**Hand-over after the visit: body-shop handling and spot-welding arm**

The customer runs car body lines and maintains them with its own fitters. It needs a floor-mounted six-axis arm for heavy weld guns and body panels. Its plants would take about 200 a year. They want a sound middle-priced machine; lost shifts hurt them more than the purchase price.

What they need:

- Payload 175 kg, with its centre up to 250 mm ahead of the tool face.
- Reach 3200 mm from the base's turning axis to the wrist centre.
- Working sector of at least 300° about the base.
- At least 80°/s on each of the three main axes.
- Return to a taught point within 0.1 mm.
- Mass no more than 1300 kg, because of the mezzanine floors.
- Floor space no more than 1100 × 700 mm, connections included but without the cabinet's plugs. They fix machines with M24 anchors.
- Existing tools have the ISO 9409-1 pattern on a 160 mm circle: eleven M10, one 10 mm pin and a 100 mm pilot.
- Their cabinets stand apart and supply 400 V three-phase, 7.3 kVA per arm. They connect through two size 24B connectors, one for power and one for signals.
- Axis positions must survive a shutdown with the cabinet off.
- The shop reaches 45 °C, with weld spatter and grinding dust.

If the controls fail at full speed and full load, something solid must still stop the base rotation. A part that is spent in doing so may be replaced.

Their fitters insist that any drive motor can be changed on the line with the arm's links left in place. They have been caught before by machines that had to be stripped for one motor.

The designer's answer:

**What the load does to a 3.2 m arm**

With the arm stretched level, the payload alone puts 175 × 9.81 × (1.319 + 1.437 + 0.235 + 0.25) = 5.6 kN m on the shoulder. With the arm's own weight I estimate 12.4 kN m. This moment, the 1300 kg limit and the motor changes decide most of the design.

**Decisions**

1. **Link lengths.** The shoulder stands 450 mm ahead of J1 and 650 mm up. The lower arm is 1319 mm long; since J2 stops at 85°, 1312 would leave the reach 6 mm short. The wrist centre lies 1400 mm along the forearm, which is offset 325 mm from the elbow, so 1437 mm from J3. The two links are nearly equal, so the arm folds back over itself.

2. **Gas strut at the shoulder.** Unaided, J2 would need a reducer rated at 2.5 times the 4.9 kN m of the unit chosen. A counterweight giving 9.1 kN m on a 1 m tail would weigh 930 kg and break the mass limit. A nitrogen strut gives the same moment and weighs about 32 kg. Its 45 mm rod at 232 bar pushes with 1590 mm² × 23.2 MPa = 37 kN. A fast stroke starting at 55 °C is estimated to reach 320 bar. The S355 barrel, 96 over 80 mm, then sees a mean hoop stress of 32 × 80 / 16 = 160 MPa. A disc bursts at 450 bar.

3. **One-sided lower arm.** A forked arm needs a second bearing at each joint and a wider turret. Here the reducers' own bearings carry the links. The forearm, wrist and load, about 442 kg, hang some 0.22 m to the side: 0.95 kN m. At J2 the strut's 37 kN acts 0.143 m off the bearings' middle and adds 5.3 kN m. The rating is 11. J3's motor sits at the elbow. A parallelogram would move it to the shoulder, but adds a rod and pivots to maintain.

4. **Hollow J1.** A motor on a solid reducer would force the cables round the outside of a 344° sweep. Instead a 24-tooth pinion drives a 98-tooth wheel on a hollow reducer, and the cables rise through a 90 mm bore.

5. **Motors in the wrist.** J5's motor lies across the fork and drives by belt; J6's sits in the tilting body. Motors at the elbow would need nested shafts and bevel gears along the forearm. The two motors cost about 13 kg × 9.81 × 1.3 m = 170 N m at J3. J6's leaves through an opening in the body's rear wall. At J5's peak that 10 mm wall would see 2450 / (2π × 0.11² × 0.01) = 3.2 MPa of shear if it were whole, and sees about 5 beside its openings; by estimate the tool then gives 0.05 mm instead of 0.03. Bending round the opening comes on top and is to be tested.

6. **Iron behind, aluminium ahead.** Base, turret and lower arm are ductile iron. Elbow housing, forearm tube, extension, fork and wrist covers are A356, because J3 has no torque to spare. The J4 seat and tilting body are iron. Hardened washers spread the link screws' load on the aluminium.

7. **A stop that bends.** J1 carries about 8 kJ at 105°/s. A 42CrMo4 peg under the turret meets an S355 bar in the base. The bar's root yields fully at 345 × 25 × 64² / 4 = 8.8 kN m, or 103 kN at the peg's tip, 86 mm higher. A rigid stop would pass a far higher force into the castings.

8. **Clamped harness with two short loops.** Twelve cables rise through J1. Eight go on to J3 and beyond, held on a bent tube that stands clear of the folding forearm. Outside the castings, only the loops at J2 and J3 bend. J1 twists 0.9 m of free cable by 172°, or 191° a metre; the cables are made for 360.

**Axis by axis**

| Axis | Needs | Has |
|---|---|---|
| J1 | turn about 4.8 t m² | 3.13 kN m rated, 7.84 peak: 1.6 rad/s² |
| J2 | 4.8 kN m with the load ahead, 7.5 behind (estimates) | 4.9 rated, 12.25 peak; motor 52 × 191.75 × 0.8 = 8.0 |
| J3 | load 3.3 + wrist about 1.5 kN m, plus the forearm | 4.9 rated, 12.25 peak; motor 35 × 191.75 × 0.8 = 5.4 |
| J4, J5 | 175 × 9.81 × 0.485 = 833 N m, plus the hand | 920 and 930 N m rated; motors 6.4 × 171.5 × 0.8 = 878 and 6.4 × 176.25 × 0.8 = 902 |
| J6 | depends on how far off-axis the load sits | 600 N m rated: 0.35 m |

J1's main bearings see about 15.5 kN m at rest, plus the turret's own share, of 20.6. J4's see 2.0 of 3.92, and 0.37 more for each rad/s² of J3, so the controller must hold J3 to about 5 rad/s² with the full load far out.

**Making 200 a year**

- Large housings: sand cast, then milled or turned. Patterns pay at this volume; die-casting tools would not. Walls are drafted 1°, and machined faces carry 3 mm of stock.
- J2's and J3's motor registers: bored in one set-up with the reducer pilots, because the input gears have no bearings of their own.
- Gears: 16MnCr5, hobbed, case-hardened and ground in their seats.
- Tool flange and balancer pins: turned from 42CrMo4.
- Strut: drawn barrel, chromed rod, bronze gland and piston.
- Sheet covers, connector box and brackets: laser-cut, folded where needed.
- Bought: motors with brakes and absolute encoders, cycloidal reducers, bearings, seals, belt, connectors.

**Assembly**

1. Fix the stop bar in the base, then fit J1's reducer, notched ring and wheel.
2. Add the turret, cable tube, motor flange and J1 motor.
3. Screw J2's and J3's reducers into the lower arm on the bench. Mount the arm, then J2's motor, the elbow and J3's motor.
4. Join extension, tube, seat and J4 reducer; flange them to the elbow. Add the fork.
5. Build J6 into the tilting body, close its rear cover and hang it between the fork's cheeks. Fit J5's drive.
6. Pin the strut with the arm near upright, charge it and fit its guard.
7. Fit the harness rail and J4's motor, draw in the cables, close the covers and fit the connector box.

**Changing a motor**

- J1 lifts out; J2 and J3 draw out sideways, J3's after its harness loop is unclipped. Strap the arm first, since the brake leaves with the motor. A strap holds one way only, and the strut can push the empty arm up at J2. So for J2's motor, sling the root of the wrist fork from a hoist, then let the strut's gas out through its charging valve until the gauge shows none. Only weight is then left: with the arm stretched and loaded, 12.4 / (1.31 + 1.05) = 5.3 kN on the sling. Near balance, where the arm could tip either way, strap it on both sides. The new motor lifts the empty arm without gas, 12.4 − 5.6 = 6.8 kN m of its 8.0, slowly and in a service mode that allows for the missing gas. The strut is charged again near upright, with a charging hose, not yet in the parts list, and a 300 bar nitrogen bottle.
- J4 slides back 34 mm and drops through a slot under the forearm.
- J5 comes out sideways, with both wrist covers off. J4's and J5's brakes leave too, so first bring the forearm level, let the hand hang straight down and strap the tool.
- J6 draws out rearward through the covered opening in the tilting body. Bring the forearm level and point the hand straight down first, so that the motor clears the fork's root and the tool's weight can't turn the flange once the brake is gone. Undo the plugs, then the four screws with a 250 mm key.

**Check against the brief**

- **Payload 175 kg at 250 mm:** to be tested. J2 with the load swung behind, or with the empty arm folded and leaning fully out, and J3 stretched level, exceed their reducers' rated torque but stay under peak. J3's motor is then at about its rated torque too, and J4's and J5's have hardly any to spare with the load held out sideways. Long holds there shorten reducer life, and the lower arm's hub has no room for a larger unit. The customer's cycle must be asked for and the reducers' life worked out from it before release; if it is too short, the hub must grow.
- **Reach 3200 mm:** met. J2 stops at 85°, giving 450 + 1314 + 1437 = 3201 mm level.
- **Sector 300°:** met, 344°.
- **Speed 80°/s:** 105, 93 and 93°/s, the last two by gearing; J1's gearing allows 18,000 / 141.3 = 127, and its controller holds it to 105. To be tested with the load at full stretch.
- **Return within 0.1 mm:** to be tested. Play in J1's gears is worth 0.15 mm at full reach, so points must be approached from one side.
- **Mass 1300 kg:** met by estimate, 1150 kg.
- **Floor space:** met, 981 × 584 mm. Eight M24 anchors.
- **Tool pattern and connectors:** met: eleven M10 and a 10 mm pin on 160 mm, a 100 mm pilot; two size 24B sockets.
- **Supply:** 400 V met. 7.3 kVA is missed in short peaks: raising the full load at 80°/s takes J2's motor alone 4.8 × 1.40 / 0.8 = 8.4 kW. The controller must share out power, and the cabinet must store the rest or the customer allow the peak; both are open.
- **Positions kept:** met by two lithium cells; one holds while the other is changed. At 0.6 mA a usual 2.4 Ah AA cell lasts 4000 hours.
- **45 °C, spatter and dust:** the strut is sized for 55 °C; sealing is to be tested. Servo motors are commonly rated at 40 °C, and J2's to J5's have under a tenth to spare, so the maker must give their torque at 45 °C; if it falls short, they must be larger.
- **Solid stop:** missed by estimate; a stronger bar is to be tested. The bar should absorb 7.1 kJ at bare yield, short of the 8, and about 9 kJ with work hardening. Without its controls J1 can reach 127°/s, or 8 × (127 / 105)² = 11.7 kJ. The bar must be thick enough for that and the motor's push, and peg, screws and base must bear its greater force. Even the present bar's 103 kN × 0.322 m = 33 kN m slows the arm largely through J2's main bearings, rated 11, and in part through J3's and J4's; their maker must confirm that shock. The model below still lacks the stronger bar and the strut's pressure switch, and both hold up its release.
- **Motor changes:** met for all six, with the links left in place. J2's needs the strut's gas let out first. J6's, 100 × 111 mm with its socket, passes an opening of 106 × 116.
- **Middle price:** not costed; quotes for 200 a year are needed.

Other weak spots: the elbow casting's heel is estimated at 95% of its fatigue allowance, so it must be calculated in full or thickened. The harness may brush a motor in a few poses, which a moved clip or the controller must prevent, and its flex life is unproven and to be tested. The strut has no pressure switch, so lost gas shows only on its gauge and in J2's torque. With the strut empty, the stretched arm's 12.4 kN m is just over J2's peak of 12.25. A pressure switch must stop the arm and set J2's brake while some gas still helps. The pressure at which it trips, and a way for its cable through J1's inserts, which are full, have to be worked out. The brake holds 80 × 191.75 = 15.3 kN m, but through the same reducer, whose maker must confirm that it bears 12.4 at rest and 15.3 in a stop.

design.py (build123d, millimetres) builds the pieces and their assembly, and ends with product, the parts list, where each made piece names the folder of its shop programs. Its other words: bodies: what moves as one, the first standing still; joins: how the copies of a body hold; joints: a tree, each at 0 in the pose drawn; loops: pins that close a linkage; couples: gears, screws, belts and cables; cables: drawn only; order: each copy with the way it comes from, and how far; show: about six seconds of the product at work; stands: false if it is held, hung or bolted down; mounted: what a wall, door or bench holds; yearly: how many are made in a year; spec: the ratings, loads, sizes and flows of such a product; drives: what moves each axis; tools: tool points with their payload; tolerances: datums, sizes and fits that matter, by piece. Part 1 of 6:

FILE: design.py
"""Six-axis arm for 175 kg at 3200 mm: iron and aluminium sand castings, bought servo motors and cycloidal reducers, a gas strut at the shoulder."""

import math
from functools import cache
from itertools import groupby
from typing import NamedTuple

from build123d import *


# ---------------------------------------------------------------- Shop standards
STOCK = 3  # left on cast faces that are machined
FACE_MARGIN, FACE_CORNER, FACE_CLEAR = 4, 10, 4  # a pad is milled so far past its edge, with corners of this radius, and so high
SPOT = 2  # depth of a spot face
CLAMP_HOLE, CLAMP_SINK, CLAMP_HEAD = 6.6, 16, 5  # for the screws of the mill's fixture plate
DRAFT, BLEND = 1, 4  # of cast walls, and the radius of their inside corners
PLAY, PILOT_PLAY = 0.04, 0.04  # comes off ground and turned shafts, and off spigots
BEARING_GRIP = {52: 0.02, 80: 0.04, 125: 0.04}  # comes off the seats of outer rings that are pressed in
LEAD = 0.8  # lead-in of bores and spigots
EDGE_BREAK = 0.3  # taken off the cut edges that a hand meets; it is not drawn
PITCH = {3: 0.5, 4: 0.7, 5: 0.8, 6: 1, 8: 1.25, 10: 1.5, 12: 1.75, 16: 2, 20: 2.5, 24: 3, 30: 2, 36: 2, 85: 2}
CLEAR = {3: 3.4, 4: 4.5, 5: 5.5, 6: 6.6, 8: 9, 10: 11, 12: 13.5, 16: 17.5}
SINK = {5: 10, 6: 11, 8: 15, 10: 18, 12: 20, 16: 26}  # counterbores of cap screws
DRILL_POINT = 118
DOWEL, DOWEL_LENGTH, DOWEL_PLAY = 8, 20, 0.3
ZERO_D, ZERO_DEPTH = 6, 10  # each axis has a reamed hole on both its links; a two-pin gauge in them sets its encoder


def up(z, x=0, y=0):
    return Plane((x, y, z), x_dir=(1, 0, 0), z_dir=(0, 0, 1))


def down(z, x=0, y=0):
    return Plane((x, y, z), x_dir=(1, 0, 0), z_dir=(0, 0, -1))


def near(y, x=0, z=0):
    return Plane((x, y, z), x_dir=(1, 0, 0), z_dir=(0, -1, 0))


def far(y, x=0, z=0):
    return Plane((x, y, z), x_dir=(1, 0, 0), z_dir=(0, 1, 0))


def front(x, y=0, z=0):
    return Plane((x, y, z), x_dir=(0, 0, 1), z_dir=(1, 0, 0))


def back(x, y=0, z=0):
    return Plane((x, y, z), x_dir=(0, 0, 1), z_dir=(-1, 0, 0))


def polar(radius, angle, centre=(0, 0)):
    return (centre[0] + radius * math.cos(math.radians(angle)), centre[1] + radius * math.sin(math.radians(angle)))


def ring(circle, count, start=None, skip=()):
    """Points on a bolt circle; the first lies half a step off the x axis unless start says otherwise."""
    start = 180 / count if start is None else start
    return tuple(polar(circle / 2, start + 360 * k / count) for k in range(count) if k not in skip)


def corners(x, y):
    return ((x, y), (-x, y), (-x, -y), (x, -y))


def turned_by(face, angle):
    """The same face with its x axis turned about its normal."""
    return Plane(face.location * Rot(0, 0, angle))


class Facing(NamedTuple):
    """A pad that is milled flat: round (one size) or oblong (two)."""
    face: Plane
    size: tuple


class Bore(NamedTuple):
    """A round seat with a flat floor, sunk from a face."""
    face: Plane
    d: float
    depth: float
    lead: float = LEAD


class Holes(NamedTuple):
    """Drilled holes; flat ones are counterbores, reamed ones take pins."""
    face: Plane
    d: float
    depth: float
    at: tuple = ((0, 0),)
    kind: str = "through"  # or "blind", "flat", "reamed"


class Threads(NamedTuple):
    """Tapped holes; blind ones are drilled three pitches deeper."""
    face: Plane
    size: int
    depth: float
    at: tuple = ((0, 0),)
    through: bool = False


def zero_hole(face):
    return Holes(face, ZERO_D, ZERO_DEPTH, kind="reamed")


def hub_rim(radius, angle, y, centre=(0, 0)):
    """A face that looks out from an axis along y; the angle runs from +x toward +z."""
    (x, z), (u, w) = polar(radius, angle, centre), polar(1, angle)
    return Plane((x, y, z), x_dir=(0, 1, 0), z_dir=(u, 0, w))


def post_rim(radius, angle, z):
    """A face that looks out from J1's axis."""
    return Plane((*polar(radius, angle), z), x_dir=(0, 0, 1), z_dir=(*polar(1, angle), 0))


class Turned(NamedTuple):
    """A stepped round piece about z: from start, each (diameter, z) runs up to that z. Grooves are (floor, from, to), threads (size, from, to, male)."""
    start: float
    outside: tuple
    inside: tuple = ()
    grooves: tuple = ()
    threads: tuple = ()


class Gear(NamedTuple):
    """Spur teeth between two heights; a wheel has a gap on its x axis, a pinion a tooth."""
    module: float
    teeth: int
    low: float
    high: float
    wheel: bool = False

    @property
    def tip(self):
        return self.module * (self.teeth + 2)


class Motor(NamedTuple):
    """A servo motor: flange face at z = 0, shaft toward +z, plugs toward +x."""
    frame: int
    flange: int
    spigot: float
    spigot_h: int
    circle: int
    screw: int
    shaft: int
    shaft_length: int
    key: int
    key_top: float
    body: int
    length: int
    cap: int
    cap_length: int
    stator: int
    rotor: int
    bearing: tuple
    brake: int
    plugs: tuple  # power and brake, encoder
    o_ring: tuple
    grams: int
    sold_as: str
    axial: bool = False  # its sockets lie on the end of its cap

    @property
    def holes(self):
        return ring(self.circle, 4)


class Reducer(NamedTuple):
    """A cycloidal reducer: the carrier's face at z = 0, the unit toward +z."""
    ratio: float
    carrier: int
    body: int
    flange: int
    case_from: int
    flange_from: int
    flange_to: int
    length: int
    case_screw: int
    case_holes: tuple
    carrier_screw: int
    carrier_holes: tuple
    dowel_at: tuple
    input: int
    grams: int
    sold_as: str
    case_sink: int = 0  # depth of the counterbores in the flange; negative from the far side
    carrier_sink: int = 0  # screws pass through the carrier, sunk this deep
    sealed: bool = True  # shut at both ends and filled with grease by its maker


# ---------------------------------------------------------------- Axes
J2_X, J2_Z = 450, 650
ARM, OFFSET, FORE, HAND = 1319, 325, 1400, 235
LEAN, TILT = 21, 19  # lower arm back from upright, forearm up from level
J1_RANGE, J2_RANGE, J3_RANGE, J4_RANGE, J5_RANGE, J6_RANGE = 172, (-50, 85), (-120, 155), 200, 125, 350
OVERRUN = 2  # from the end of a range to its stop
J2 = Pos(J2_X, 0, J2_Z) * Rot(0, -LEAN, 0)
J3 = J2 * Pos(0, 0, ARM) * Rot(0, LEAN - TILT, 0)
J4 = J3 * Pos(0, 0, OFFSET)
J5 = J4 * Pos(FORE, 0, 0)

# ---------------------------------------------------------------- Bought drives
MAIN_MOTOR = Motor(180, 18, 114.3, 4, 200, 12, 35, 79, 10, 20.5, 170, 185, 112, 78, 150, 100, (40, 80, 18), 32, (34, 20), (120, 3), 24000,
                   "AC servo motor 180 frame 400 V 5.5 kW 35 N m 3000 rpm, 24 V brake 50 N m, absolute encoder, thermistor")
J1_MOTOR = MAIN_MOTOR._replace(length=258, grams=31000, sold_as="AC servo motor 180 frame 400 V 7 kW 48 N m 3000 rpm, 24 V brake 50 N m, absolute encoder, thermistor")
# J2's brake gives 15.3 kN m at the joint, and so holds the stretched arm and its load, 12.4 kN m, with an empty strut
J2_MOTOR = MAIN_MOTOR._replace(length=230, cap_length=40, stator=160, rotor=110, brake=44, grams=32000,
                               sold_as="AC servo motor 180 frame 400 V 8.2 kW 52 N m 3000 rpm, 24 V brake 80 N m, absolute encoder, thermistor")
WRIST_MOTOR = Motor(100, 8, 95, 3, 115, 6, 16, 32, 5, 10, 98, 130, 60, 50, 88, 52, (20, 42, 12), 23, (24, 14), (), 6500,
                    "AC servo motor 100 frame 400 V 2 kW 6.4 N m 6000 rpm, 24 V brake 8 N m, absolute encoder, thermistor")
AXIAL_MOTOR = WRIST_MOTOR._replace(cap=48, axial=True, sold_as=WRIST_MOTOR.sold_as + ", rear sockets")
J1_REDUCER = Reducer(35.61, 340, 370, 436, 22, 54, 79, 149, 12, ring(410, 16), 16, ring(304, 16, skip=(0, 15)), ((-152, 0),), 160, 80000,
                     "sealed hollow cycloidal reducer size 320C, 3136 N m, main bearings 20580 N m")
MAIN_REDUCER = Reducer(192.75, 250, 280, 324, 21, 45, 80, 117, 12, ring(302, 16), 16, ring(190, 12, 0), ((60, 0),), 60, 57000,
                       "cycloidal reducer size 500N, 4900 N m, main bearings 11000 N m", sealed=False)
# The wrist, with 175 kg centred 250 before the flange, puts 2.0 kN m on J4's main bearings, and 0.37 more for each rad/s2 of J3
J4_REDUCER = Reducer(51, 176, 204, 250, 6, 62, 82, 87, 8, ring(230, 12), 10, ring(124, 12), ((62, 0),), 80, 19500,
                     "sealed hollow cycloidal reducer size 120C, 1176 N m, main bearings 3920 N m", case_sink=9)
J5_REDUCER = Reducer(141, 140, 170, 204, 6, 53, 71, 71, 8, ring(186, 16), 10, ring(108, 12), ((34, 0),), 30, 13000,
                     "sealed cycloidal reducer size 100N, 1000 N m, main bearings 2700 N m", case_sink=-9, carrier_sink=24)
J6_REDUCER = Reducer(121, 120, 150, 180, 6, 6, 24, 76, 6, ring(164, 16), 8, ring(78, 12), ((52, 0),), 30, 9000,
                     "sealed cycloidal reducer size 60N, 600 N m, main bearings 2000 N m", case_sink=7)
# The sealed reducers have a lip seal at each end; those on their inputs, and their grease ports, are left out
INPUT_FLOAT = 1  # the input gears of J2, J3 and J6 are screwed to their motors' shafts, and run free in the carriers by so much
SHAFT_END = {MAIN_MOTOR.shaft: (12, 28, 35, 12), WRIST_MOTOR.shaft: (5, 14, 20, 8)}  # DIN 332 DR thread in a motor's shaft, its depth, the screw's length and grip
SHIELD_WINDOW, SHIELD_WINDOWS = 90, ring(150, 3, 0)  # in the back of J2's and J3's reducers
SEAL_WIDTH, SEAL_DEPTH = 8, 8  # lip seals in the reducer cases
CASE_SEAL, CASE_SEAL_Z, CARRIER_SEALS = (274, 3.5), 90, {J1_REDUCER: (270, 3), MAIN_REDUCER: (150, 3)}  # O-rings that shut the gear rooms
FACE_GROOVE = 0.8  # depth of an O-ring's groove in a flat face, in cords
J1_BUFFER, J3_BUFFER, BUFFER_STUD = (25, 8), (30, 20), 8  # across and high
J2_BUFFER, J2_BUFFER_SCREWS, J2_BUFFER_SEAT = (76, 28, 20), ((20, 0), (-20, 0)), 6
PLUG = 10  # grease plugs
LINK_WASHER = (10.5, 20, 2)  # ISO 7089, hardened; spreads the load of the forearm's and the fork's screws on the aluminium

# ---------------------------------------------------------------- Base
BASE_TOP, BASE_PARTING, BASE_WALL = 215, 20, 26
PLATE_X, PLATE_Y, PLATE_UNDER, PLATE_TOP = 322, 282, 11, 32
FOOT_X, FOOT_Y, FOOT_FROM_X, FOOT_FROM_Y, FOOT_CORNER, FOOT_RUN = 345, 292, 215, 165, 25, 35
CONE_FOOT, CONE_NECK, CONE_TOP = 275, 225, 160
BLOCK_X, BLOCK_TOP = 122, 188
TUNNEL_Y, TUNNEL_TOP, TUNNEL_X, TUNNEL_SCOOP = 138, 178, -305, 68
LEDGE_W, LEDGE_TOP, LEDGE_FROM = 14, 48, -200  # along the tunnel's foot
FRAME_FROM, FRAME_TO, FRAME_Y, FRAME_TOP = -452, -388, 210, 218
FRAME_MOUTH, TUNNEL_FLOOR = (168, 42, 196), 34  # half width, floor, ceiling; the floor drops under the stop's well
REAR_PAD_X, REAR_PAD_Z, REAR_PAD_Y, REAR_PAD = -418, 112, 228, (30, 96)
HARNESS_PAD_X, HARNESS_PAD_Y = -420, (FRAME_Y - 19, 85)
# J1's stop. Stretched, loaded and at 105 degrees a second the axis carries 8 kJ. The bar takes about 9 by bending, over its taper, before the peg can pass its tip, and is then changed.
# Without its controls the axis can carry 11.7 kJ, so a stronger bar has still to be drawn.
# It pushes back with 160 kN at most; its foot is keyed into the floor of a well, and peg, key and screws bear that force.
STOP_RADIUS, STOP_SEAT = 322, 96
BAR_T, BAR_W, BAR_H = 25, 30, 172
BAR_FOOT, BAR_FOOT_H, BAR_SCREWS, BAR_ROOT_W, BAR_TAPER_H, BAR_ROOT_R = 200, 48, 80, 64, 86, 12
STOP_KEY, STOP_WELL, WELL_WALL, WELL_POST = 16, (54, 210), 13, 40  # the harness passes under the well, between the posts that take the bar's screws
ANCHORS = (*corners(245, 250), *corners(303, 200))
BASE_FEET = Facing(down(0), (2 * FOOT_X, 2 * FOOT_Y))
BASE_FACE = Facing(up(BASE_TOP), (2 * CONE_NECK,))
BASE_BORE = Bore(up(BASE_TOP), J1_REDUCER.body, 50)
BASE_THREADS = Threads(up(BASE_TOP), 12, 22, J1_REDUCER.case_holes)
BASE_ANCHORS = Holes(up(PLATE_TOP), 26, PLATE_TOP, ANCHORS)
BASE_SPOTS = Holes(up(PLATE_TOP), 46, SPOT, ANCHORS, "flat")
BASE_PINS = Holes(up(PLATE_TOP), 16, PLATE_TOP, corners(300, 258)[::3], "reamed")
BASE_DRAIN = Holes(up(PLATE_TOP), 8, PLATE_TOP - PLATE_UNDER, ((100, 0),))
BASE_STOP_SEAT = (up(STOP_SEAT, -STOP_RADIUS), BAR_T + 2 * FACE_CORNER + 1, BAR_FOOT + 1, STOP_KEY + STOCK, FACE_CORNER)
BASE_STOP_THREADS = Threads(BASE_STOP_SEAT[0], 16, 31, ((0, BAR_SCREWS), (0, -BAR_SCREWS)))
BASE_WELL_DRAIN = Holes(far(TUNNEL_Y, 19 - STOP_RADIUS, STOP_SEAT + 4), 6, TUNNEL_Y - BAR_FOOT / 2 + FACE_CORNER)
BASE_PAD_THREADS = [Threads(side(way * REAR_PAD_Y, REAR_PAD_X, REAR_PAD_Z), 12, 20, ((0, 30), (0, -30))) for side, way in ((near, -1), (far, 1))]
BASE_PLATE_THREADS = Threads(near(-PLATE_Y, 0, 108), 5, 10, corners(104, 62))  # for a rating plate
BASE_EYE_THREADS = Threads(up(PLATE_TOP), 20, PLATE_TOP, corners(245, 195), True)  # four eye bolts lift the robot, folded back so that its weight hangs between them
J1_ZERO_ANGLE, J2_ZERO_ANGLE, J3_ZERO_ANGLE, J5_ZERO_ANGLE = -63, -10, 160, 70
BASE_ZERO = zero_hole(post_rim(CONE_NECK, J1_ZERO_ANGLE, BASE_TOP - 12))

# ---------------------------------------------------------------- Connector box
SHEET, SHEET_BEND, COVER_T = 2, 2, 3
BOX_LENGTH, BOX_FLOOR, BOX_TOP, BOX_EAVES = 155, 20, 208, 21
BOX_RIM, BOX_INSET = 24, 11  # width of the frames that take lid and panel, and their screws' distance from the edge
GASKET_T, GASKET_STOP = 3, (6.4, 12, 2)  # spacers in the gaskets' holes stop the squeeze at a third
BOX_MID = (BOX_FLOOR + BOX_TOP) / 2
BOX_FRONT = FRAME_FROM - COVER_T
BOX_X, BOX_REAR = BOX_FRONT - BOX_LENGTH / 2, BOX_FRONT - BOX_LENGTH
HARNESS_Z, HARNESS_LOW = 95, 58  # at the bulkhead, and along the tunnel
LANES = {  # where each motor's power and encoder cable lie in the bundle: radius, angle, diameter
    "J1": ((16, 45, 12), (16, 0, 6.5)), "J2": ((16, 135, 12), (16, 90, 6.5)), "J3": ((16, 225, 12), (16, 180, 6.5)),
    "J4": ((15, 315, 9), (16, 270, 6.5)), "J5": ((4.6, 0, 9), (6.6, 90, 6.5)), "J6": ((4.6, 180, 9), (6.6, 270, 6.5)),
}
BOX_END, BOX_ROOF = (BOX_TOP - BOX_FLOOR, 2 * FRAME_Y), (BOX_LENGTH + 2 * COVER_T, 2 * FRAME_Y)
LID_SCREWS, PANEL_SCREWS = ((*corners(w / 2 - BOX_INSET, h / 2 - BOX_INSET), *corners(w / 2 - BOX_INSET, (h / 2 - BOX_INSET) // 3)) for w, h in (BOX_ROOF, BOX_END))
BASE_BOX_THREADS = Threads(back(FRAME_FROM, 0, BOX_MID), 6, 14, corners(55, 179))
BASE_EARTH_THREAD = BASE_BOX_THREADS._replace(at=((0, BASE_BOX_THREADS.at[0][1]),))
SOCKET_Y, SOCKET_Z, SOCKET_CUTOUT, SOCKET_SCREWS, SOCKET_SIZE = 90, 25, (36, 108), corners(16, 65), (44, 142, 20)
SOCKET_GASKET = (1.5, 1.2)  # free and squeezed
EARTH_AT = (-50, 150)
BOARD, BOARD_T, BOARD_AT, BOARD_SCREWS, STANDOFF = (80, 110), 1.6, (BOX_X, -105), corners(35, 50), 10
BOARD_CORNER, BOARD_HOLE = 2, 3.2
HOLDER_Y, HOLDER_PEG, HOLDER_PEGS = (-32, -9), 2.64, ((-23.25, 6), (23.25, -6))  # two Keystone 2460 holders for AA cells

# ---------------------------------------------------------------- J1
RING_D, RING_H, NOTCH_FLOOR, NOTCH_BACK, NOTCH_W, NOTCH_TAPER = 448, 70, 38, 191, 30, 10
RING_SEAL = (J1_REDUCER.carrier - 0.4, J1_REDUCER.body, 12)
J1_FACE = BASE_TOP + J1_REDUCER.flange_to
J1_MODULE, J1_TEETH, J1_PINION_TEETH, J1_GEAR_Z, J1_GEAR_W = 2.5, 98, 24, 321, 25
J1_CENTRES = J1_MODULE * (J1_TEETH + J1_PINION_TEETH) / 2
J1_MOTOR_ANGLE, J1_MOTOR_Z = 112, 399
J1_MOTOR_AT = polar(J1_CENTRES, J1_MOTOR_ANGLE)
J1_GEAR_SCREWS, J1_INPUT_BORE = ring(144, 8), 104
THIN_BEARING = (100, 125, 13)  # 6820
J1_TUBE_BORE, J1_TUBE_FLANGE, J1_TUBE_LIP, J1_TUBE_END, J1_TUBE_SCREWS = 90, 144, 10, 150, ring(128, 4)
NECK_D, NECK_BORE, NECK_PILOT, NECK_SCREWS, NECK_SEAT, NECK_NOTCH = 120, 68, 76, ring(94, 4), 16, (84, 18)

# ---------------------------------------------------------------- Turret
TURRET_R, TURRET_UNDER, TURRET_RIM, TURRET_DECK, TURRET_PAD = 233, 289, 305, 365, 368
SKIRT_R, GAUGE_PAD_R = 222, 243
NOSE_Y, NOSE_TIP = -176, (350, 30)
WALL_NEAR, WALL_FAR, WALL_R, WALL_FOOT = -156, -60, 177, 250
HAUNCH_FOOT = ((215, -150), (118, -40), (84, 112), (138, 154), (336, 22), (430, -75), (430, -150))  # carries the wall's moment back over J1's screws
HAUNCH_APEX, HAUNCH_TOP, HAUNCH_CREST, HAUNCH_CORNER, HAUNCH_OVER_SCREWS = (320, -115), 600, 0.12, 30, 84  # its crest is that share of its foot
HOLLOW_FOOT = ((262, -126), (192, -36), (160, 126), (300, -8), (400, -100), (400, -126))  # haunch and wall are cored out through a window under the wall
HOLLOW_FLOOR, HOLLOW_TOP, HOLLOW_CREST, HOLLOW_WINDOW = 345, 505, 0.25, ((296, -124), (296, -62), (390, -100), (390, -124))
WALL_ROOM, WALL_SKIN, WALL_HUB = ((292, 360), (425, 360), (440, 470), (520, 492), (J2_X, J2_Z), (302, 600)), 30, 142
MOTOR_FACE, CARRIER_FACE = -85, -145  # the same at J2 and J3
PIVOT_X, PIVOT_Z, PIVOT_R, PIVOT_FACE, PIVOT_END = J2_X + 63, J2_Z - 243, 68, -308, -105
PIVOT_BLEND = 10  # from the balancer's boss into the wall, where the load reverses as the arm leans
PEG_D, PEG_SEAT, PEG_LENGTH, PEG_BOSS = 40, 298, 68, 72
PEG_SHANK, PEG_PLAY, PEG_GROOVE, PEG_SCREW_AT = 60, 0.16, (36, 10), (41, 46, 333)  # a set screw in its groove keeps the peg in its socket: radius, angle, height
LUG_ANGLE, LUG_FROM, LUG_TO, LUG_BUFFER, LUG_NEAR, LUG_Y = 31, 197, 229, 214, -246, -204  # J2's stop lugs
ARCH_ANGLE = J1_MOTOR_ANGLE - 90
ARCH_W, ARCH_OUT, ARCH_IN, ARCH_END, ARCH_TOP, ARCH_UNDER, ARCH_BEND, ARCH_INNER_BEND, ARCH_WALL = 100, 227, 117, 55, 618, 553, 125, 50, 10  # cast apart from the turret
ARCH_SCREWS, ARCH_FOOT, ARCH_FOOT_H = ((-165, 68), (-198, 68)), 84, 14
GROMMET_HOLE, GROMMET_LIP = 70, 3  # with the split insert or grommet out, the largest plug passes beside the other cables
ARCH_NECK, ARCH_BAND = (60, 24), (57, 12, 0.8)  # under the arch a worm-drive band draws its insert onto the cables: bore, width, thickness
J1_AXES = turned_by(up(TURRET_PAD), J1_MOTOR_ANGLE)
TURRET_PILOT = Bore(down(TURRET_UNDER), J1_REDUCER.carrier, J1_FACE - TURRET_UNDER)
TURRET_GEAR_ROOM = Bore(down(J1_FACE), 260, 56)
TURRET_DOWEL = Holes(turned_by(down(J1_FACE), -J1_MOTOR_ANGLE), DOWEL + DOWEL_PLAY, 12, J1_REDUCER.dowel_at, "blind")
TURRET_PEG_PAD = Facing(down(PEG_SEAT, STOP_RADIUS), (PEG_BOSS - 4,))
TURRET_PEG_SOCKET = Bore(TURRET_PEG_PAD.face, PEG_D, PEG_SHANK)
TURRET_PEG_THREAD = Threads(Plane(Pos(STOP_RADIUS, 0) * post_rim(*PEG_SCREW_AT).location), 8, PEG_SCREW_AT[0] - PEG_D / 2, through=True)
TURRET_PADS = [Facing(up(TURRET_PAD), (J1_TUBE_FLANGE + 6,)), Facing(up(TURRET_PAD, *J1_MOTOR_AT), (NECK_D + 6,)),
               Facing(Plane(turned_by(up(TURRET_PAD), ARCH_ANGLE).location * Pos(-(ARCH_OUT + ARCH_IN) / 2, (ARCH_FOOT - ARCH_W / 2) / 2)), (ARCH_OUT - ARCH_IN, ARCH_FOOT + ARCH_W / 2))]
TURRET_CENTRE = Bore(up(TURRET_PAD), THIN_BEARING[0] + 8, 20)
TURRET_TUBE_THREADS = Threads(J1_AXES, 5, 12, J1_TUBE_SCREWS)
TURRET_PINION_ROOM = Bore(turned_by(up(TURRET_PAD, *J1_MOTOR_AT), J1_MOTOR_ANGLE), NECK_PILOT, 67)
TURRET_NECK_THREADS = Threads(TURRET_PINION_ROOM.face, 10, 22, NECK_SCREWS)
TURRET_BOLTS = Holes(J1_AXES, CLEAR[16], TURRET_PAD - J1_FACE, J1_REDUCER.carrier_holes)
TURRET_SINKS = Holes(J1_AXES, SINK[16], 19, J1_REDUCER.carrier_holes, "flat")
HAUNCH_SINKS = Holes(J1_AXES.offset(HAUNCH_OVER_SCREWS), SINK[16], HAUNCH_OVER_SCREWS, J1_REDUCER.carrier_holes[9:12], "flat")
TURRET_ARCH_THREADS = Threads(turned_by(up(TURRET_PAD), ARCH_ANGLE), 10, 20, ARCH_SCREWS)
TURRET_PLUGS = Threads(turned_by(up(TURRET_DECK), J1_MOTOR_ANGLE), PLUG, 15, (polar(108, -60), polar(108, 160)), True)
TURRET_DRAIN = Threads(post_rim(TURRET_R, J1_MOTOR_ANGLE + 45, TURRET_RIM + 10), PLUG, 14)
TURRET_DRAIN_WAY = Holes(TURRET_DRAIN.face, 8, TURRET_R - TURRET_GEAR_ROOM.d / 2 + 1)
TURRET_HOIST = Threads(up(J2_Z + WALL_R, J2_X, (WALL_NEAR + WALL_FAR) / 2), 16, 27)  # for an eye bolt at assembly
TURRET_ZEROS = [zero_hole(post_rim(GAUGE_PAD_R, J1_ZERO_ANGLE, (TURRET_RIM + TURRET_DECK) / 2)), zero_hole(hub_rim(WALL_R, J2_ZERO_ANGLE, WALL_NEAR + 16, (J2_X, J2_Z)))]


def carrier_seat(x, z, face_y, washer=(SINK[16], 0)):
    """The features by which turret and elbow take a main reducer's carrier and its motor."""
    r, m = MAIN_REDUCER, MAIN_MOTOR
    inner, outer = near(CARRIER_FACE, x, z), far(MOTOR_FACE, x, z)
    return dict(pilot=Bore(near(face_y, x, z), r.carrier, CARRIER_FACE - face_y),
                dowel=Holes(inner, DOWEL + DOWEL_PLAY, 12, r.dowel_at, "blind"),
                spigot=Bore(outer, m.spigot, m.spigot_h + 2),
                way=Bore(outer, r.input + 10, MOTOR_FACE - CARRIER_FACE, 0),
                bolts=Holes(outer, CLEAR[16], MOTOR_FACE - CARRIER_FACE, r.carrier_holes),
                sinks=Holes(outer, washer[0], 18 + washer[1], r.carrier_holes, "flat"),
                threads=Threads(outer, m.screw, 21, m.holes))


def pin_seat(x, z, back_y):
    """The features that hold a balancer pin, which a screw draws in from behind."""
    face = near(PIVOT_FACE, x, z)
    return dict(pad=Facing(face, (2 * PIVOT_R,)), bore=Bore(face, PIN_D, 50), bolt=Holes(face, CLEAR[16], PIN_SCREW_SEAT - PIVOT_FACE),
                sink=Holes(far(back_y, x, z), SINK[16], back_y - PIN_SCREW_SEAT, kind="flat"))


def stop_way(angle):
    """Against the way in which the arm's lug comes; angle in the turret, from +x toward +z."""
    return angle + (90 if angle < 90 else -90)


def stop_seat(radius, angle):
    """A point of the seat of the J2 buffer that the arm's lug meets at that angle."""
    return polar(-J2_BUFFER[2], stop_way(angle), polar(radius, angle, (J2_X, J2_Z)))


PIN_D, PIN_SCREW_SEAT, PIVOT_BORE = 50, -218, 80
TURRET_J2 = carrier_seat(J2_X, J2_Z, WALL_NEAR)
TURRET_MOTOR_ROOM = Bore(far(WALL_FAR, J2_X, J2_Z), 250, WALL_FAR - MOTOR_FACE, 0)
TURRET_PIN = pin_seat(PIVOT_X, PIVOT_Z, PIN_SCREW_SEAT + STOCK)
STOP_ANGLES = (LUG_ANGLE - J2_RANGE[1] - OVERRUN, 180 - LUG_ANGLE - J2_RANGE[0] + OVERRUN)
TURRET_BUFFER_THREADS = [Threads(hub_rim(0, stop_way(a), LUG_Y, stop_seat(LUG_BUFFER, a)), 6, 14, J2_BUFFER_SCREWS) for a in STOP_ANGLES]
CLIP_R, CLIP_REACH, CLIP_BORE, CLIP_W, CLIP_T, CLIP_ANGLE = 152, 38, 54, 20, 2, 155  # harness clips
CLIP_GRIP = 3  # each clip squeezes a split insert by so much onto the eight cables that pass it
TURRET_CLIP_THREAD = Threads(turned_by(far(WALL_FAR, *polar(CLIP_R, CLIP_ANGLE, (J2_X, J2_Z))), -CLIP_ANGLE), 6, 13)
# A bracket beside J2's hub and one on the elbow's disc each hold the end of a loop close to its axis
BRACKET_T, BRACKET_W, BRACKET_H, BRACKET_BEND, BRACKET_TOE, BRACKET_LEG = 8, 60, 100, 12, -22, 50  # toe and leg from its screws
BRACKET_SCREWS, BRACKET_CLIP_THREAD = ((0, 16), (0, -16)), Threads(front(BRACKET_LEG, 0, BRACKET_H - 11), 6, BRACKET_T, through=True)
TURRET_CLIP_TURN, BRACKET_CLIP_TURN = 40, 20  # set so far round their screws, the clips lead each loop clear of its motor

# ---------------------------------------------------------------- Lower arm: z runs from J2 to J3
ARM_NEAR, ARM_FAR, ARM_HUB, ARM_CHAMFER, ARM_WALL = -295, -160, 175, 45, 17
WAIST_Z, WAIST_X, WAIST_R = 966, 111, 1700
ARM_STEP, ARM_STEP_R = -180, 215  # the inner face steps back round J3
FLANGE_SEAT = CARRIER_FACE - MAIN_REDUCER.flange_to
HUB_FLOOR = -270
PIN_Z, PIN_BOSS = 705, 62
WINDOW_Z, WINDOW, WINDOW_RIM, WINDOW_FACE = (430, 950), (90, 220), 20, -157
WINDOW_SCREWS = (*corners(55, 55), (0, 120), (0, -120))
J3_LUG_ANGLE, J3_LUG_HALF, J3_LUG_FROM, J3_LUG_TO, J3_LUG_NEAR, J3_BUFFER_R, J3_STOP_TOP, J3_STOP_SPAN = 17.5, 9, 184, 214, -157, 199, -132, 16
J3_STOP_ANGLE = J3_LUG_ANGLE + 90 - J3_RANGE[1] - OVERRUN - J3_LUG_HALF - math.degrees(J3_BUFFER[1] / J3_BUFFER_R)
GUARD_SEAT, GUARD_FACE, GUARD_BLADE, GUARD_HALF, GUARD_WALL = -307, -443, -424, 52, 8  # cast apart from the arm
GUARD_END, GUARD_POST, GUARD_TOP, GUARD_PADS, GUARD_PAD = 255, 765, 1195, (297, 1155), (100, 36, 64)
GUARD_SCREWS = corners(27, 65)
GUARD_FLARE = ((-1, 10, 30), (5, 2, 10), (15, -2, 0))  # the guard's seat runs out into the arm: height, and spread sideways and upward
ARM_SINKS = [Bore(far(y, 0, z), MAIN_REDUCER.flange + 4, y - FLANGE_SEAT, 0) for y, z in ((ARM_FAR, 0), (ARM_STEP, ARM))]
ARM_BORES = [Bore(far(FLANGE_SEAT, 0, z), MAIN_REDUCER.body, FLANGE_SEAT - HUB_FLOOR - 5) for z in (0, ARM)]
ARM_THREADS = [Threads(b.face, 12, 23, MAIN_REDUCER.case_holes) for b in ARM_BORES]
ARM_WINDOW_PADS = [Facing(far(WINDOW_FACE, 0, z), (WINDOW[0] + 2 * WINDOW_RIM, WINDOW[1] + 2 * WINDOW_RIM)) for z in WINDOW_Z]
ARM_WINDOW_THREADS = [Threads(p.face, 6, 12, WINDOW_SCREWS) for p in ARM_WINDOW_PADS]
ARM_PIN = pin_seat(0, PIN_Z, ARM_FAR)
ARM_GUARD_PAD = Facing(near(GUARD_SEAT, 0, (GUARD_POST + GUARD_TOP) / 2 + 6), (2 * GUARD_HALF, GUARD_TOP - GUARD_POST - 12))
ARM_GUARD_BOLTS = Holes(near(GUARD_SEAT, 0, WINDOW_Z[1]), CLEAR[10], ARM_NEAR + ARM_WALL + 1 - GUARD_SEAT, GUARD_SCREWS)
ARM_CLAMP_SINKS = Holes(ARM_GUARD_BOLTS.face, CLAMP_SINK, CLAMP_HEAD, GUARD_SCREWS, "blind")  # for the mill's fixture
ARM_GUARD_SPOTS = Holes(far(ARM_NEAR + ARM_WALL, 0, WINDOW_Z[1]), 20, SPOT, GUARD_SCREWS, "flat")
ARM_BUFFER_THREADS = [Threads(Plane((way * x, J3_STOP_TOP - 14, z), x_dir=(0, 1, 0), z_dir=(way * u, 0, w)), BUFFER_STUD, 14)
                      for (x, z), (u, w) in [(polar(J3_BUFFER_R, J3_STOP_ANGLE, (0, ARM)), polar(1, J3_STOP_ANGLE + 90))] for way in (1, -1)]
ARM_PLUGS = [Threads(Plane((u * (ARM_HUB - 27), ARM_NEAR + ARM_CHAMFER - 27 + 1, z + w * (ARM_HUB - 27)), z_dir=(u, -1, w)), PLUG, 14, through=True)
             for z, angles in ((0, (170, 240)), (ARM, (165, 195))) for u, w in (polar(1, a) for a in angles)]
GUARD_FOOT = Facing(far(GUARD_SEAT, 0, (GUARD_POST + GUARD_TOP) / 2), (2 * GUARD_HALF, GUARD_TOP - GUARD_POST))
GUARD_THREADS = Threads(far(GUARD_SEAT, 0, WINDOW_Z[1]), 10, 26, GUARD_SCREWS)
ARM_BRACKET_AT, ARM_BRACKET_ANGLE = (-55, 265), 35
ARM_BRACKET_THREADS = Threads(turned_by(far(ARM_FAR, *ARM_BRACKET_AT), ARM_BRACKET_ANGLE), 8, ARM_WALL, BRACKET_SCREWS, True)
# A bent tube on a foot carries the harness up to J3, outside all that the elbow and forearm sweep; a clip sits on each of its lugs
RAIL_D, RAIL_WALL, RAIL_BEND, RAIL_SLANT = 48.3, 3.2, 100, 35  # EN 10219 tube; it slants rearward on its way out from the arm
RAIL_X, RAIL_Y, RAIL_TOP = -220, 210, 1457  # of its upright
RAIL_FOOT, RAIL_FOOT_X, RAIL_FOOT_Z, RAIL_SCREWS = (110, 100, 8), -50, 620, corners(40, 35)
RAIL_LUG_W, RAIL_LUG_T, RAIL_LUG_REACH, RAIL_LUG_TIP, RAIL_CORNER = 30, 5, 95, 12, 10
RAIL_LUG_Z, RAIL_LUG_PITCH = RAIL_TOP - 30, 330  # of the two lugs that hold the harness in a bow over the top, and of those below
RAIL_SLANT_LUG, RAIL_SLANT_TURN = 190, -30  # the lug under the slant, from the upright; and its clip's angle
RAIL_PLUG_HEAD, RAIL_PLUG_SHANK, RAIL_PLUG_GRIP = 5, 22, 0.04
RAIL_LUG_THREAD = Threads(up(RAIL_LUG_T, RAIL_LUG_REACH), 6, RAIL_LUG_T, through=True)
ARM_RAIL_THREADS = Threads(far(ARM_FAR, RAIL_FOOT_X, RAIL_FOOT_Z), 8, ARM_WALL, RAIL_SCREWS, True)
ARM_HUB_Y = (ARM_FAR + ARM_NEAR) / 2 - 8.5
ARM_HOIST = Threads(hub_rim(ARM_HUB - 1, 90, ARM_HUB_Y, (0, ARM)), 12, 21)  # for an eye bolt at assembly
ARM_ZEROS = [zero_hole(hub_rim(ARM_HUB - 1, angle, ARM_HUB_Y, (0, z))) for angle, z in ((J2_ZERO_ANGLE, 0), (J3_ZERO_ANGLE, ARM))]

# ---------------------------------------------------------------- Balancer: z runs from the lower pin to the upper
STRUT_Y = -362


def strut_line(turn):
    """From the lower pin to the upper, with J2 turned so far forward."""
    return (J2 * Rot(0, turn, 0) * Pos(0, 0, PIN_Z)).position - Vector(PIVOT_X, 0, PIVOT_Z)


def strut_lean(turn):
    return math.degrees(math.atan2(strut_line(turn).X, strut_line(turn).Z))


STRUT, STRUT_PLACE = strut_line(0).length, Pos(PIVOT_X, STRUT_Y, PIVOT_Z) * Rot(0, strut_lean(0), 0)
STRUT_LEAST, STRUT_MOST = 690, 960
EYE_BEARING, EYE_SHOULDER = (PIN_D, 80, 40), 72
FOOT_HALF, FOOT_T, FOOT_TOP = 62, 100, 85
HEAD_R, HEAD_T, HEAD_DROP, HEAD_BLOCK, HEAD_REACH, BURST_AT = 52, 50, 92, 44, 50, (43, 41)
BARREL_D, BARREL_BORE, BARREL_THREAD, BARREL_THREAD_LENGTH, RELIEF = 96, 80, 85, 24, 4
CAP_LIP, CAP_SPIGOT, CAP_SEAL, BACK_UP = 8, 50, (74, 3.5), 1.3  # each O-ring has a back-up ring of that width on its dry side
ROD_D, ROD_BORE, ROD_THREAD, ROD_STUD, ROD_SEAL, WIPER = 45, 20, 36, 24, (45, 53, 6.3), (44.4, 53, 4)
LAND_D, LAND_H, HEAD_STUD, HEAD_STUD_H, STUD_SEAL = 36, 12, 30, 18, (31.5, 2.5)  # the rod's thread is thinner than the land that seals in the head
PORT_RING, SPANNER_HOLES = (10.2, 13.5, 1), ring(72, 2)
PISTON_H, PISTON_VENTS, PISTON_UNDER, WEAR_BAND = 30, ring(60, 2), 1, (74.75, 15)  # ISO 10766 guide ring: its groove's floor and its width
BAND_WALL = 2.5  # on that floor it leaves 0.25 of play in the bore, for the PTFE to grow into when warm
PLUG_ROOM = (56, 36)  # adds to the gas's room
OIL_ROOM, OIL_PLUG, OIL_PLUGS, OIL_WAY = (66, 12), 5, ring(62, 2, 0), 3  # in the gland, between the two rod seals; it is filled through one plug and vented through the other
SLEEVE_D, SLEEVE_BORE, SLEEVE_LENGTH = 104, 100, 330
GLAND_TOP = STRUT_LEAST - HEAD_DROP - 2 * CAP_LIP
BARREL_FROM, BARREL_TO = FOOT_TOP + CAP_LIP, GLAND_TOP - CAP_LIP
ROD_LENGTH = STRUT_MOST - HEAD_DROP - 2 * CAP_LIP - (BARREL_TO - CAP_SPIGOT)  # between its shoulders
PIN_HEAD_D, PIN_HEAD_H, PIN_COLLAR, PIN_END = 96, 9, 58, -262

# ---------------------------------------------------------------- Elbow: x runs along the forearm, from J3
DISC_NEAR, DISC_R = -150, 177
BARREL_R, ELBOW_REAR, ELBOW_FRONT, ELBOW_BORE, ELBOW_FLANGE = 135, -14, 200, 118, 22
NECK_NEAR, NECK_FAR = ((-128, 140), (-119, 215), (-128, 290)), ((70, 212), (-30, 172), (MOTOR_FACE, 116))
NECK_BLEND, HEEL_BLEND, COVE_R = 30, 150, 40  # the neck's blends into the barrel: at its side, at its heel and round the rear cover
WEB_X, WEB_T, WEB_EDGE, WEB_TOP = 156, 20, ((MOTOR_FACE, 60), (-38, 126), (55, 178)), 204  # a web under the barrel's front
BUTTRESS_FOOT, BUTTRESS_KNEE, BUTTRESS_R = (MOTOR_FACE - 10, 126), (20, 150), 150  # a buttress on the motor's side carries the barrel's open rear end
BUTTRESS_T, BUTTRESS_RUN, BUTTRESS_SLOPE = 50, 70, 30  # its sides run out into neck and barrel
SIDE_PAD, SIDE_PAD_Y, TOP_LUG, TOP_LUG_X = (130, 130), -139, (80, 70, 152), 95
TUBE_SPIGOT, TUBE_SCREWS = 192, ring(212, 16)
ELBOW_WASHER = (17, 30, 3)  # ISO 7089, spreads the load of J3's screws on the aluminium
ELBOW_J3 = carrier_seat(0, 0, DISC_NEAR, (ELBOW_WASHER[1] + 1, ELBOW_WASHER[2]))
ELBOW_MOTOR_PAD = Bore(far(MOTOR_FACE + 2 * STOCK), 240, 2 * STOCK, 0)
DISC_RELIEF = (133, 165, 30)  # a cored ring in the face toward the arm: from, to, deep
NECK_ROOM, NECK_ROOM_X = ((150, 106), (260, 88), (240, -10), (214, 0), (186, 46), (150, 82)), (40, 150)  # z, -y; the neck's heel is solid
ELBOW_FACE = Facing(front(ELBOW_FRONT, 0, OFFSET), (2 * BARREL_R,))
ELBOW_PILOT = Bore(ELBOW_FACE.face, TUBE_SPIGOT, 7)
ELBOW_BOLTS = Holes(ELBOW_FACE.face, CLEAR[10], ELBOW_FLANGE + STOCK, TUBE_SCREWS)
ELBOW_DOWEL = Holes(ELBOW_FACE.face, DOWEL + DOWEL_PLAY, 12, ((112, 0),), "blind")
ELBOW_BACK = Facing(back(ELBOW_REAR, 0, OFFSET), (2 * BARREL_R,))
ELBOW_SPOTS = Holes(back(ELBOW_FRONT - ELBOW_FLANGE - STOCK, 0, OFFSET), LINK_WASHER[1] + 1, STOCK, TUBE_SCREWS, "flat")
ELBOW_COVER_THREADS = Threads(ELBOW_BACK.face, 6, 12, ring(252, 6))
ELBOW_LUG_THREADS = Threads(near(-TOP_LUG[1], TOP_LUG_X, OFFSET + TOP_LUG[2] - 12), 8, 14, ((23, 0), (-23, 0)))
ELBOW_BRACKET_R, ELBOW_BRACKET_ANGLE = 146, 150
ELBOW_BRACKET_THREADS = Threads(turned_by(far(MOTOR_FACE, *polar(ELBOW_BRACKET_R, ELBOW_BRACKET_ANGLE)), -ELBOW_BRACKET_ANGLE), 8, 18, BRACKET_SCREWS)
ELBOW_ZERO = zero_hole(hub_rim(DISC_R, J3_ZERO_ANGLE, MOTOR_FACE - 18))

# ---------------------------------------------------------------- Forearm: x along its axis, from the elbow
TUBE_R, TUBE_BORE, TUBE_CONE, TUBE_COLLAR, COLLAR_R, COLLAR_X, COLLAR_FLANGE = 105, 88, 247, (425, 462), 140, 490, 22
COLLAR_SPIGOT, COLLAR_BORE, COLLAR_SCREWS = 126, 110, ring(150, 16)
TUBE_THREADS = Threads(back(ELBOW_FRONT), 10, 24, TUBE_SCREWS)
TUBE_DOWEL = Holes(back(ELBOW_FRONT), DOWEL, 14, ELBOW_DOWEL.at, "reamed")

TUBE_BACK_FACE = Bore(back(COLLAR_X - COLLAR_FLANGE - STOCK), 2 * TUBE_BORE - 2, STOCK, 0)
TUBE_BOLTS = Holes(front(COLLAR_X), CLEAR[10], COLLAR_FLANGE + STOCK, COLLAR_SCREWS)
TUBE_FRONT_DOWEL = Holes(front(COLLAR_X), DOWEL + DOWEL_PLAY, 12, ((112, 0),), "blind")
EXT_SHOULDER, EXT_R, EXT_END, EXT_END_R, EXT_WALL, EXT_MOUTH = ((521, 140), (541, 122), (546, 110), (560, 107)), 107, 839, 98, 14, 70
HATCH_X, HATCH, HATCH_FACE, HATCH_T = 677, (202, 132), -113, 5
HATCH_SCREWS = corners(62, 46)
HOSE_PAD_X, SEAT_PLUG_X = 662, 902
J4_FACE, J4_MOTOR_X, J4_WALL = 996, 875, 12
SEAT_R, SEAT_FRONT = J4_REDUCER.flange / 2, J4_FACE - J4_REDUCER.flange_to  # the reducer's flange is the front of this collar, and is painted with it
SEAT_REAR, SEAT_PARTING, SEAT_SCREWS = 836, 888, ring(172, 12, 0, skip=(5, 6, 7))
J4_MODULE, J4_TEETH, J4_PINION_TEETH, J4_GEAR_X, J4_GEAR_W = 1.5, 74, 22, 889, 18
J4_CENTRES = J4_MODULE * (J4_TEETH + J4_PINION_TEETH) / 2
J4_BEARING, J4_TUBE_BORE, J4_GEAR_SCREWS = (40, 52, 7), 34, ring(66, 6)  # 6808
EXT_WAIST_X, EXT_WAIST_R = 630, EXT_END_R + STOCK  # from there on the extension is a cylinder
# J4's motor is changed from below: with its cover, plugs and four screws off it slides back until its pinion is clear of the seat, and drops out of a slot
MOTOR_SLOT, MOTOR_GAP, MOTOR_DRAW = WRIST_MOTOR.frame + 8, 3, WRIST_MOTOR.shaft_length + 2
MOTOR_COVER, MOTOR_COVER_HALF, MOTOR_COVER_NOTCH = (634, 828), 45, 30  # from, to; degrees to each side of the underside
MOTOR_COVER_SCREWS = [Plane((x, *polar(EXT_WAIST_R, angle - 90)), z_dir=(0, *polar(1, angle - 90))) for x in (646, 731, 816) for angle in (40, -40)]
SEAT_PAD_TOP = 140
EXT_BACK = Facing(back(COLLAR_X), (2 * COLLAR_R,))
EXT_PILOT = Bore(EXT_BACK.face, COLLAR_SPIGOT, 7)
EXT_REAR_THREADS = Threads(EXT_BACK.face, 10, 24, COLLAR_SCREWS)
EXT_DOWEL = Holes(EXT_BACK.face, DOWEL, 14, TUBE_FRONT_DOWEL.at, "reamed")
EXT_FACE = Facing(front(EXT_END), (2 * EXT_END_R + 6,))
EXT_FRONT_THREADS = Threads(EXT_FACE.face, 10, 23, SEAT_SCREWS)
EXT_HATCH_PAD = Facing(near(HATCH_FACE, HATCH_X), HATCH)
EXT_HATCH_THREADS = Threads(EXT_HATCH_PAD.face, 5, 10, HATCH_SCREWS)
EXT_COVER_THREADS = [Threads(face, 5, 10) for face in MOTOR_COVER_SCREWS]
SEAT_BACK = Facing(back(SEAT_REAR), (2 * SEAT_R,))
SEAT_PILOT = Bore(SEAT_BACK.face, 2 * EXT_END_R, EXT_END - SEAT_REAR)
SEAT_SPIGOT = Bore(back(J4_MOTOR_X, 0, -J4_CENTRES), WRIST_MOTOR.spigot, 4)
SEAT_PINION_WAY = Bore(SEAT_SPIGOT.face, 40, J4_WALL + 1, 0)
SEAT_MOTOR_THREADS = Threads(SEAT_SPIGOT.face, 6, 10, WRIST_MOTOR.holes)
SEAT_FACE = Facing(front(SEAT_FRONT), (2 * SEAT_R,))
SEAT_GEAR_ROOM = Bore(SEAT_FACE.face, J4_REDUCER.body, SEAT_FRONT - J4_MOTOR_X - J4_WALL)
SEAT_THREADS = Threads(SEAT_FACE.face, 8, 19, J4_REDUCER.case_holes)
SEAT_CENTRE = Bore(front(J4_MOTOR_X + J4_WALL), J4_BEARING[0], J4_WALL)
SEAT_CABLE_WAY = Bore(SEAT_BACK.face, 70, J4_MOTOR_X - SEAT_REAR, 0)
SEAT_BOLTS = Holes(SEAT_CENTRE.face, CLEAR[10], J4_MOTOR_X + J4_WALL - EXT_END, SEAT_SCREWS)
SEAT_SINKS = Holes(SEAT_CENTRE.face, SINK[10], SEAT_BOLTS.depth - 20, SEAT_SCREWS, "flat")
SEAT_PLUGS = [Threads(Plane((SEAT_PLUG_X, *polar(SEAT_R, a)), z_dir=(0, *polar(1, a))), PLUG, SEAT_R - SEAT_GEAR_ROOM.d / 2, through=True) for a in (30, -30)]
SEAT_ZERO = zero_hole(up(SEAT_PAD_TOP, SEAT_PARTING))

# ---------------------------------------------------------------- Wrist
ROOT_R, ROOT_FROM, ROOT_FLOOR = 115, 936, 1020
FORK_REAR_X, FORK_REAR_R, FORK_FRONT_R, FORK_SIDE, FORK_GAP, CROTCH_X, CROTCH_WALL = 1120, 105, 125, 135, 100, 1192, 12
FORK_PAD_AT, J6_MARK_AT, J6_MARK_TOP, J4_MARK_AT = (1010, 6 - ROOT_R), (118, 85), 110, (-ROOT_R - 8, ROOT_FROM + 28)
BAY_Y, BAY_Z, CROTCH_HOLE, CROTCH_SCREWS = 118, 84, 146, ring(166, 4)
COVER_FACE, COVER_CHAMFER, COVER_RIM, COVER_TOP, COVER_GRIP = 185, (20, 31), 17, 7, 15
COVER_CORD, COVER_GROOVE, COVER_GROOVE_INSET = 2, 3, 14  # each cover's O-ring and its groove in the fork
J5_FACE, J5_LUG_R, J5_LUG, J5_PAD_HALF = -68, 140, (30, 22, 20), 48  # a pad on the nose's far side meets a lug on the cheek, 1.6 degrees before the flange would meet the fork
PLATE_T, PLATE_SIZE, PLATE_SCREWS, TENSION = 8, (124, 166), corners(28, 66), 4  # J5's motor plate
PLATE_WASHER = (6.4, 12, 1.6)  # ISO 7089
BELT_PITCH, BELT_W, BELT_T, BELT_Y, PULLEY_TEETH, PITCH_LINE, GROOVE = 8, 20, 2.2, -157, (24, 30), 0.7, (5.4, 3.5)  # HTD 8M
BODY_R, BODY_Y, NOSE_R, NOSE_X, BODY_ROOM = 115, 97, 96, 196, (105, -54, 80)
J6_FACE, J6_MOTOR_X, ADAPTER_T, ADAPTER_SCREWS = 202, 110, 14, corners(62, 22)
BELLY_X, BELLY, BELLY_Z, BELLY_SCREWS = 0, (120, 70), -106, corners(50, 43)  # window under the tilting body
# J6's motor is changed through an opening behind it, which clears its frame and the socket on its far side
DOOR_X, DOOR_Y, DOOR, DOOR_COVER, DOOR_SCREWS = -118, 5, (106, 116), (140, 140), (*corners(62, 50), (62, 0), (-62, 0))
SLEEVE_SCREWS, SLEEVE_WAY, SLEEVE_SEAT, SLEEVE_END, SLEEVE_SHOULDER, FAR_BEARING_Y = ring(86, 6), 72, 92, 136, 106, 112
FLANGE_D, FLANGE_BACK, FLANGE_PILOT, FLANGE_RELIEF = 184, 199, (100, 10), (114, 2)  # ISO 9409-1-160
FLANGE_HOLES = ring(160, 12, 0)


def cover_screws():
    """Round the rim of a wrist cover, from the centre of its rear end."""
    span, inset = FORE - FORK_REAR_X, COVER_RIM / 2
    mid = (FORK_REAR_R + FORK_FRONT_R) / 2 - inset
    return (*(polar(FORK_REAR_R - inset, a) for a in (115, 180, 245)), (span / 2, mid), (span / 2, -mid),
            *(polar(FORK_FRONT_R - inset, a, (span, 0)) for a in (90, 30, -30, -90)))


FORK_BACK = Facing(back(ROOT_FROM), (2 * ROOT_R + 20,))
FORK_PILOT = Bore(back(J4_FACE - 4), J4_REDUCER.carrier, 4)
FORK_RELIEF = Bore(FORK_BACK.face, J4_REDUCER.body + 6, J4_FACE - FORK_PILOT.depth - ROOT_FROM, 0)  # cut with the pilot, it clears J4's case by 3 all round and 2 ahead
ROOT_BORE = FORK_RELIEF.d / 2 - STOCK
FORK_WAY = Bore(back(J4_FACE), 92, ROOT_FLOOR - J4_FACE + STOCK, 0)
FORK_BOLTS = Holes(FORK_WAY.face, CLEAR[10], FORK_WAY.depth, J4_REDUCER.carrier_holes)
FORK_DOWEL = Holes(FORK_WAY.face, DOWEL + DOWEL_PLAY, 12, J4_REDUCER.dowel_at, "blind")
FORK_BACK_FACE = Bore(front(ROOT_FLOOR + STOCK), 146, STOCK, 0)
FORK_SIDES = [Facing(side(way * FORK_SIDE, (FORK_REAR_X - FORK_REAR_R + FORE + FORK_FRONT_R) / 2), (FORE + FORK_FRONT_R - FORK_REAR_X + FORK_REAR_R, 2 * FORK_FRONT_R))
              for side, way in ((near, -1), (far, 1))]
FORK_COVER_THREADS = [Threads(side(way * FORK_SIDE, FORK_REAR_X), 5, 12, cover_screws()) for side, way in ((near, -1), (far, 1))]
FORK_SINK = Bore(near(-FORK_SIDE, FORE), J5_REDUCER.flange + 2, FORK_SIDE + J5_FACE - J5_REDUCER.flange_from, 0)
FORK_BORE = Bore(near(J5_FACE - J5_REDUCER.flange_from, FORE), J5_REDUCER.body, 23)
FORK_THREADS = Threads(FORK_BORE.face, 8, 21, J5_REDUCER.case_holes, True)
FORK_PLATE_THREADS = Threads(near(-FORK_SIDE, FORK_REAR_X), 6, 14, PLATE_SCREWS)
BLOCK, TENSION_X = (14, 44, 10), FORK_REAR_X + PLATE_SIZE[0] / 2 + 16
FORK_BLOCK_THREADS = Threads(near(-FORK_SIDE, TENSION_X), 6, 13, ((0, 14), (0, -14)))
FORK_BEARING_SEAT = Bore(far(FORK_SIDE, FORE), THIN_BEARING[1], FORK_SIDE - FAR_BEARING_Y + 1)  # the outer ring floats
FORK_SHOULDER = Bore(far(FAR_BEARING_Y, FORE), THIN_BEARING[1] - 7, FAR_BEARING_Y - FORK_GAP + 2, 0)
FORK_CROTCH_THREADS = Threads(front(CROTCH_X), 6, CROTCH_WALL, CROTCH_SCREWS, True)
FORK_ZEROS = [zero_hole(near(*J4_MARK_AT)), zero_hole(hub_rim(FORK_FRONT_R + 0.5, J5_ZERO_ANGLE, -FORK_GAP - 10, (FORE, 0)))]  # J4's meets the seat's at a quarter turn
COVER_JOINT = Facing(down(0, (FORE + FORK_FRONT_R - FORK_REAR_X - FORK_REAR_R) / 2), FORK_SIDES[0].size)
COVER_BOLTS = Holes(down(0), CLEAR[5], COVER_GRIP + 2, cover_screws())
COVER_SINKS = Holes(up(COVER_FACE - FORK_SIDE), SINK[5], COVER_FACE - FORK_SIDE - COVER_GRIP, cover_screws(), "flat")
BODY_RECESS = Bore(near(-BODY_Y), J5_REDUCER.body + 6, BODY_Y + J5_FACE - 4, 0)
BODY_PILOT = Bore(near(J5_FACE - 4), J5_REDUCER.carrier, 4)
BODY_THREADS = Threads(near(J5_FACE), 10, BODY_ROOM[1] - J5_FACE, J5_REDUCER.carrier_holes, True)
BODY_DOWEL = Holes(near(J5_FACE), DOWEL + DOWEL_PLAY, BODY_THREADS.depth, J5_REDUCER.dowel_at)
SLEEVE_FLOAT = 0.8  # the sleeve is centred by its bearing and then screwed tight, so the far cheek's bore needn't run with the reducer's
BODY_SLEEVE_PILOT = Bore(far(BODY_Y), THIN_BEARING[0] + SLEEVE_FLOAT, BODY_Y - SLEEVE_SEAT)
BODY_SLEEVE_THREADS = Threads(far(SLEEVE_SEAT), 6, SLEEVE_SEAT - BODY_ROOM[2], SLEEVE_SCREWS, True)
BODY_NOSE = Facing(front(NOSE_X), (2 * NOSE_R,))
BODY_SINK = Bore(BODY_NOSE.face, J6_REDUCER.flange + 2, NOSE_X - J6_FACE + J6_REDUCER.flange_to, 0)
BODY_BORE = Bore(front(J6_FACE - J6_REDUCER.flange_to), J6_REDUCER.body, J6_FACE - J6_REDUCER.flange_to - J6_MOTOR_X)
BODY_J6_THREADS = Threads(BODY_BORE.face, 6, 11, J6_REDUCER.case_holes)
BODY_ADAPTER_THREADS = Threads(front(J6_MOTOR_X), 6, 11, ADAPTER_SCREWS)
BODY_BELLY = Facing(down(BELLY_Z, BELLY_X), (150, 2 * BODY_Y))
BODY_BELLY_THREADS = Threads(BODY_BELLY.face, 6, 11, BELLY_SCREWS)
BODY_DOOR = Facing(back(DOOR_X, DOOR_Y), DOOR_COVER)
BODY_DOOR_THREADS = Threads(BODY_DOOR.face, 6, 11, DOOR_SCREWS)
BODY_ZEROS = [zero_hole(hub_rim(BODY_R - 0.5, J5_ZERO_ANGLE, 22 - BODY_Y)), zero_hole(up(J6_MARK_TOP, J6_MARK_AT[0]))]
FORK_SEAL_X, SLEEVE_SEAL_Y, SLEEVE_LANES, INSERT_T, INSERT_GRIP = 1013, 114, (6, -6), 14, 4  # split inserts grip the cables and shut the wrist
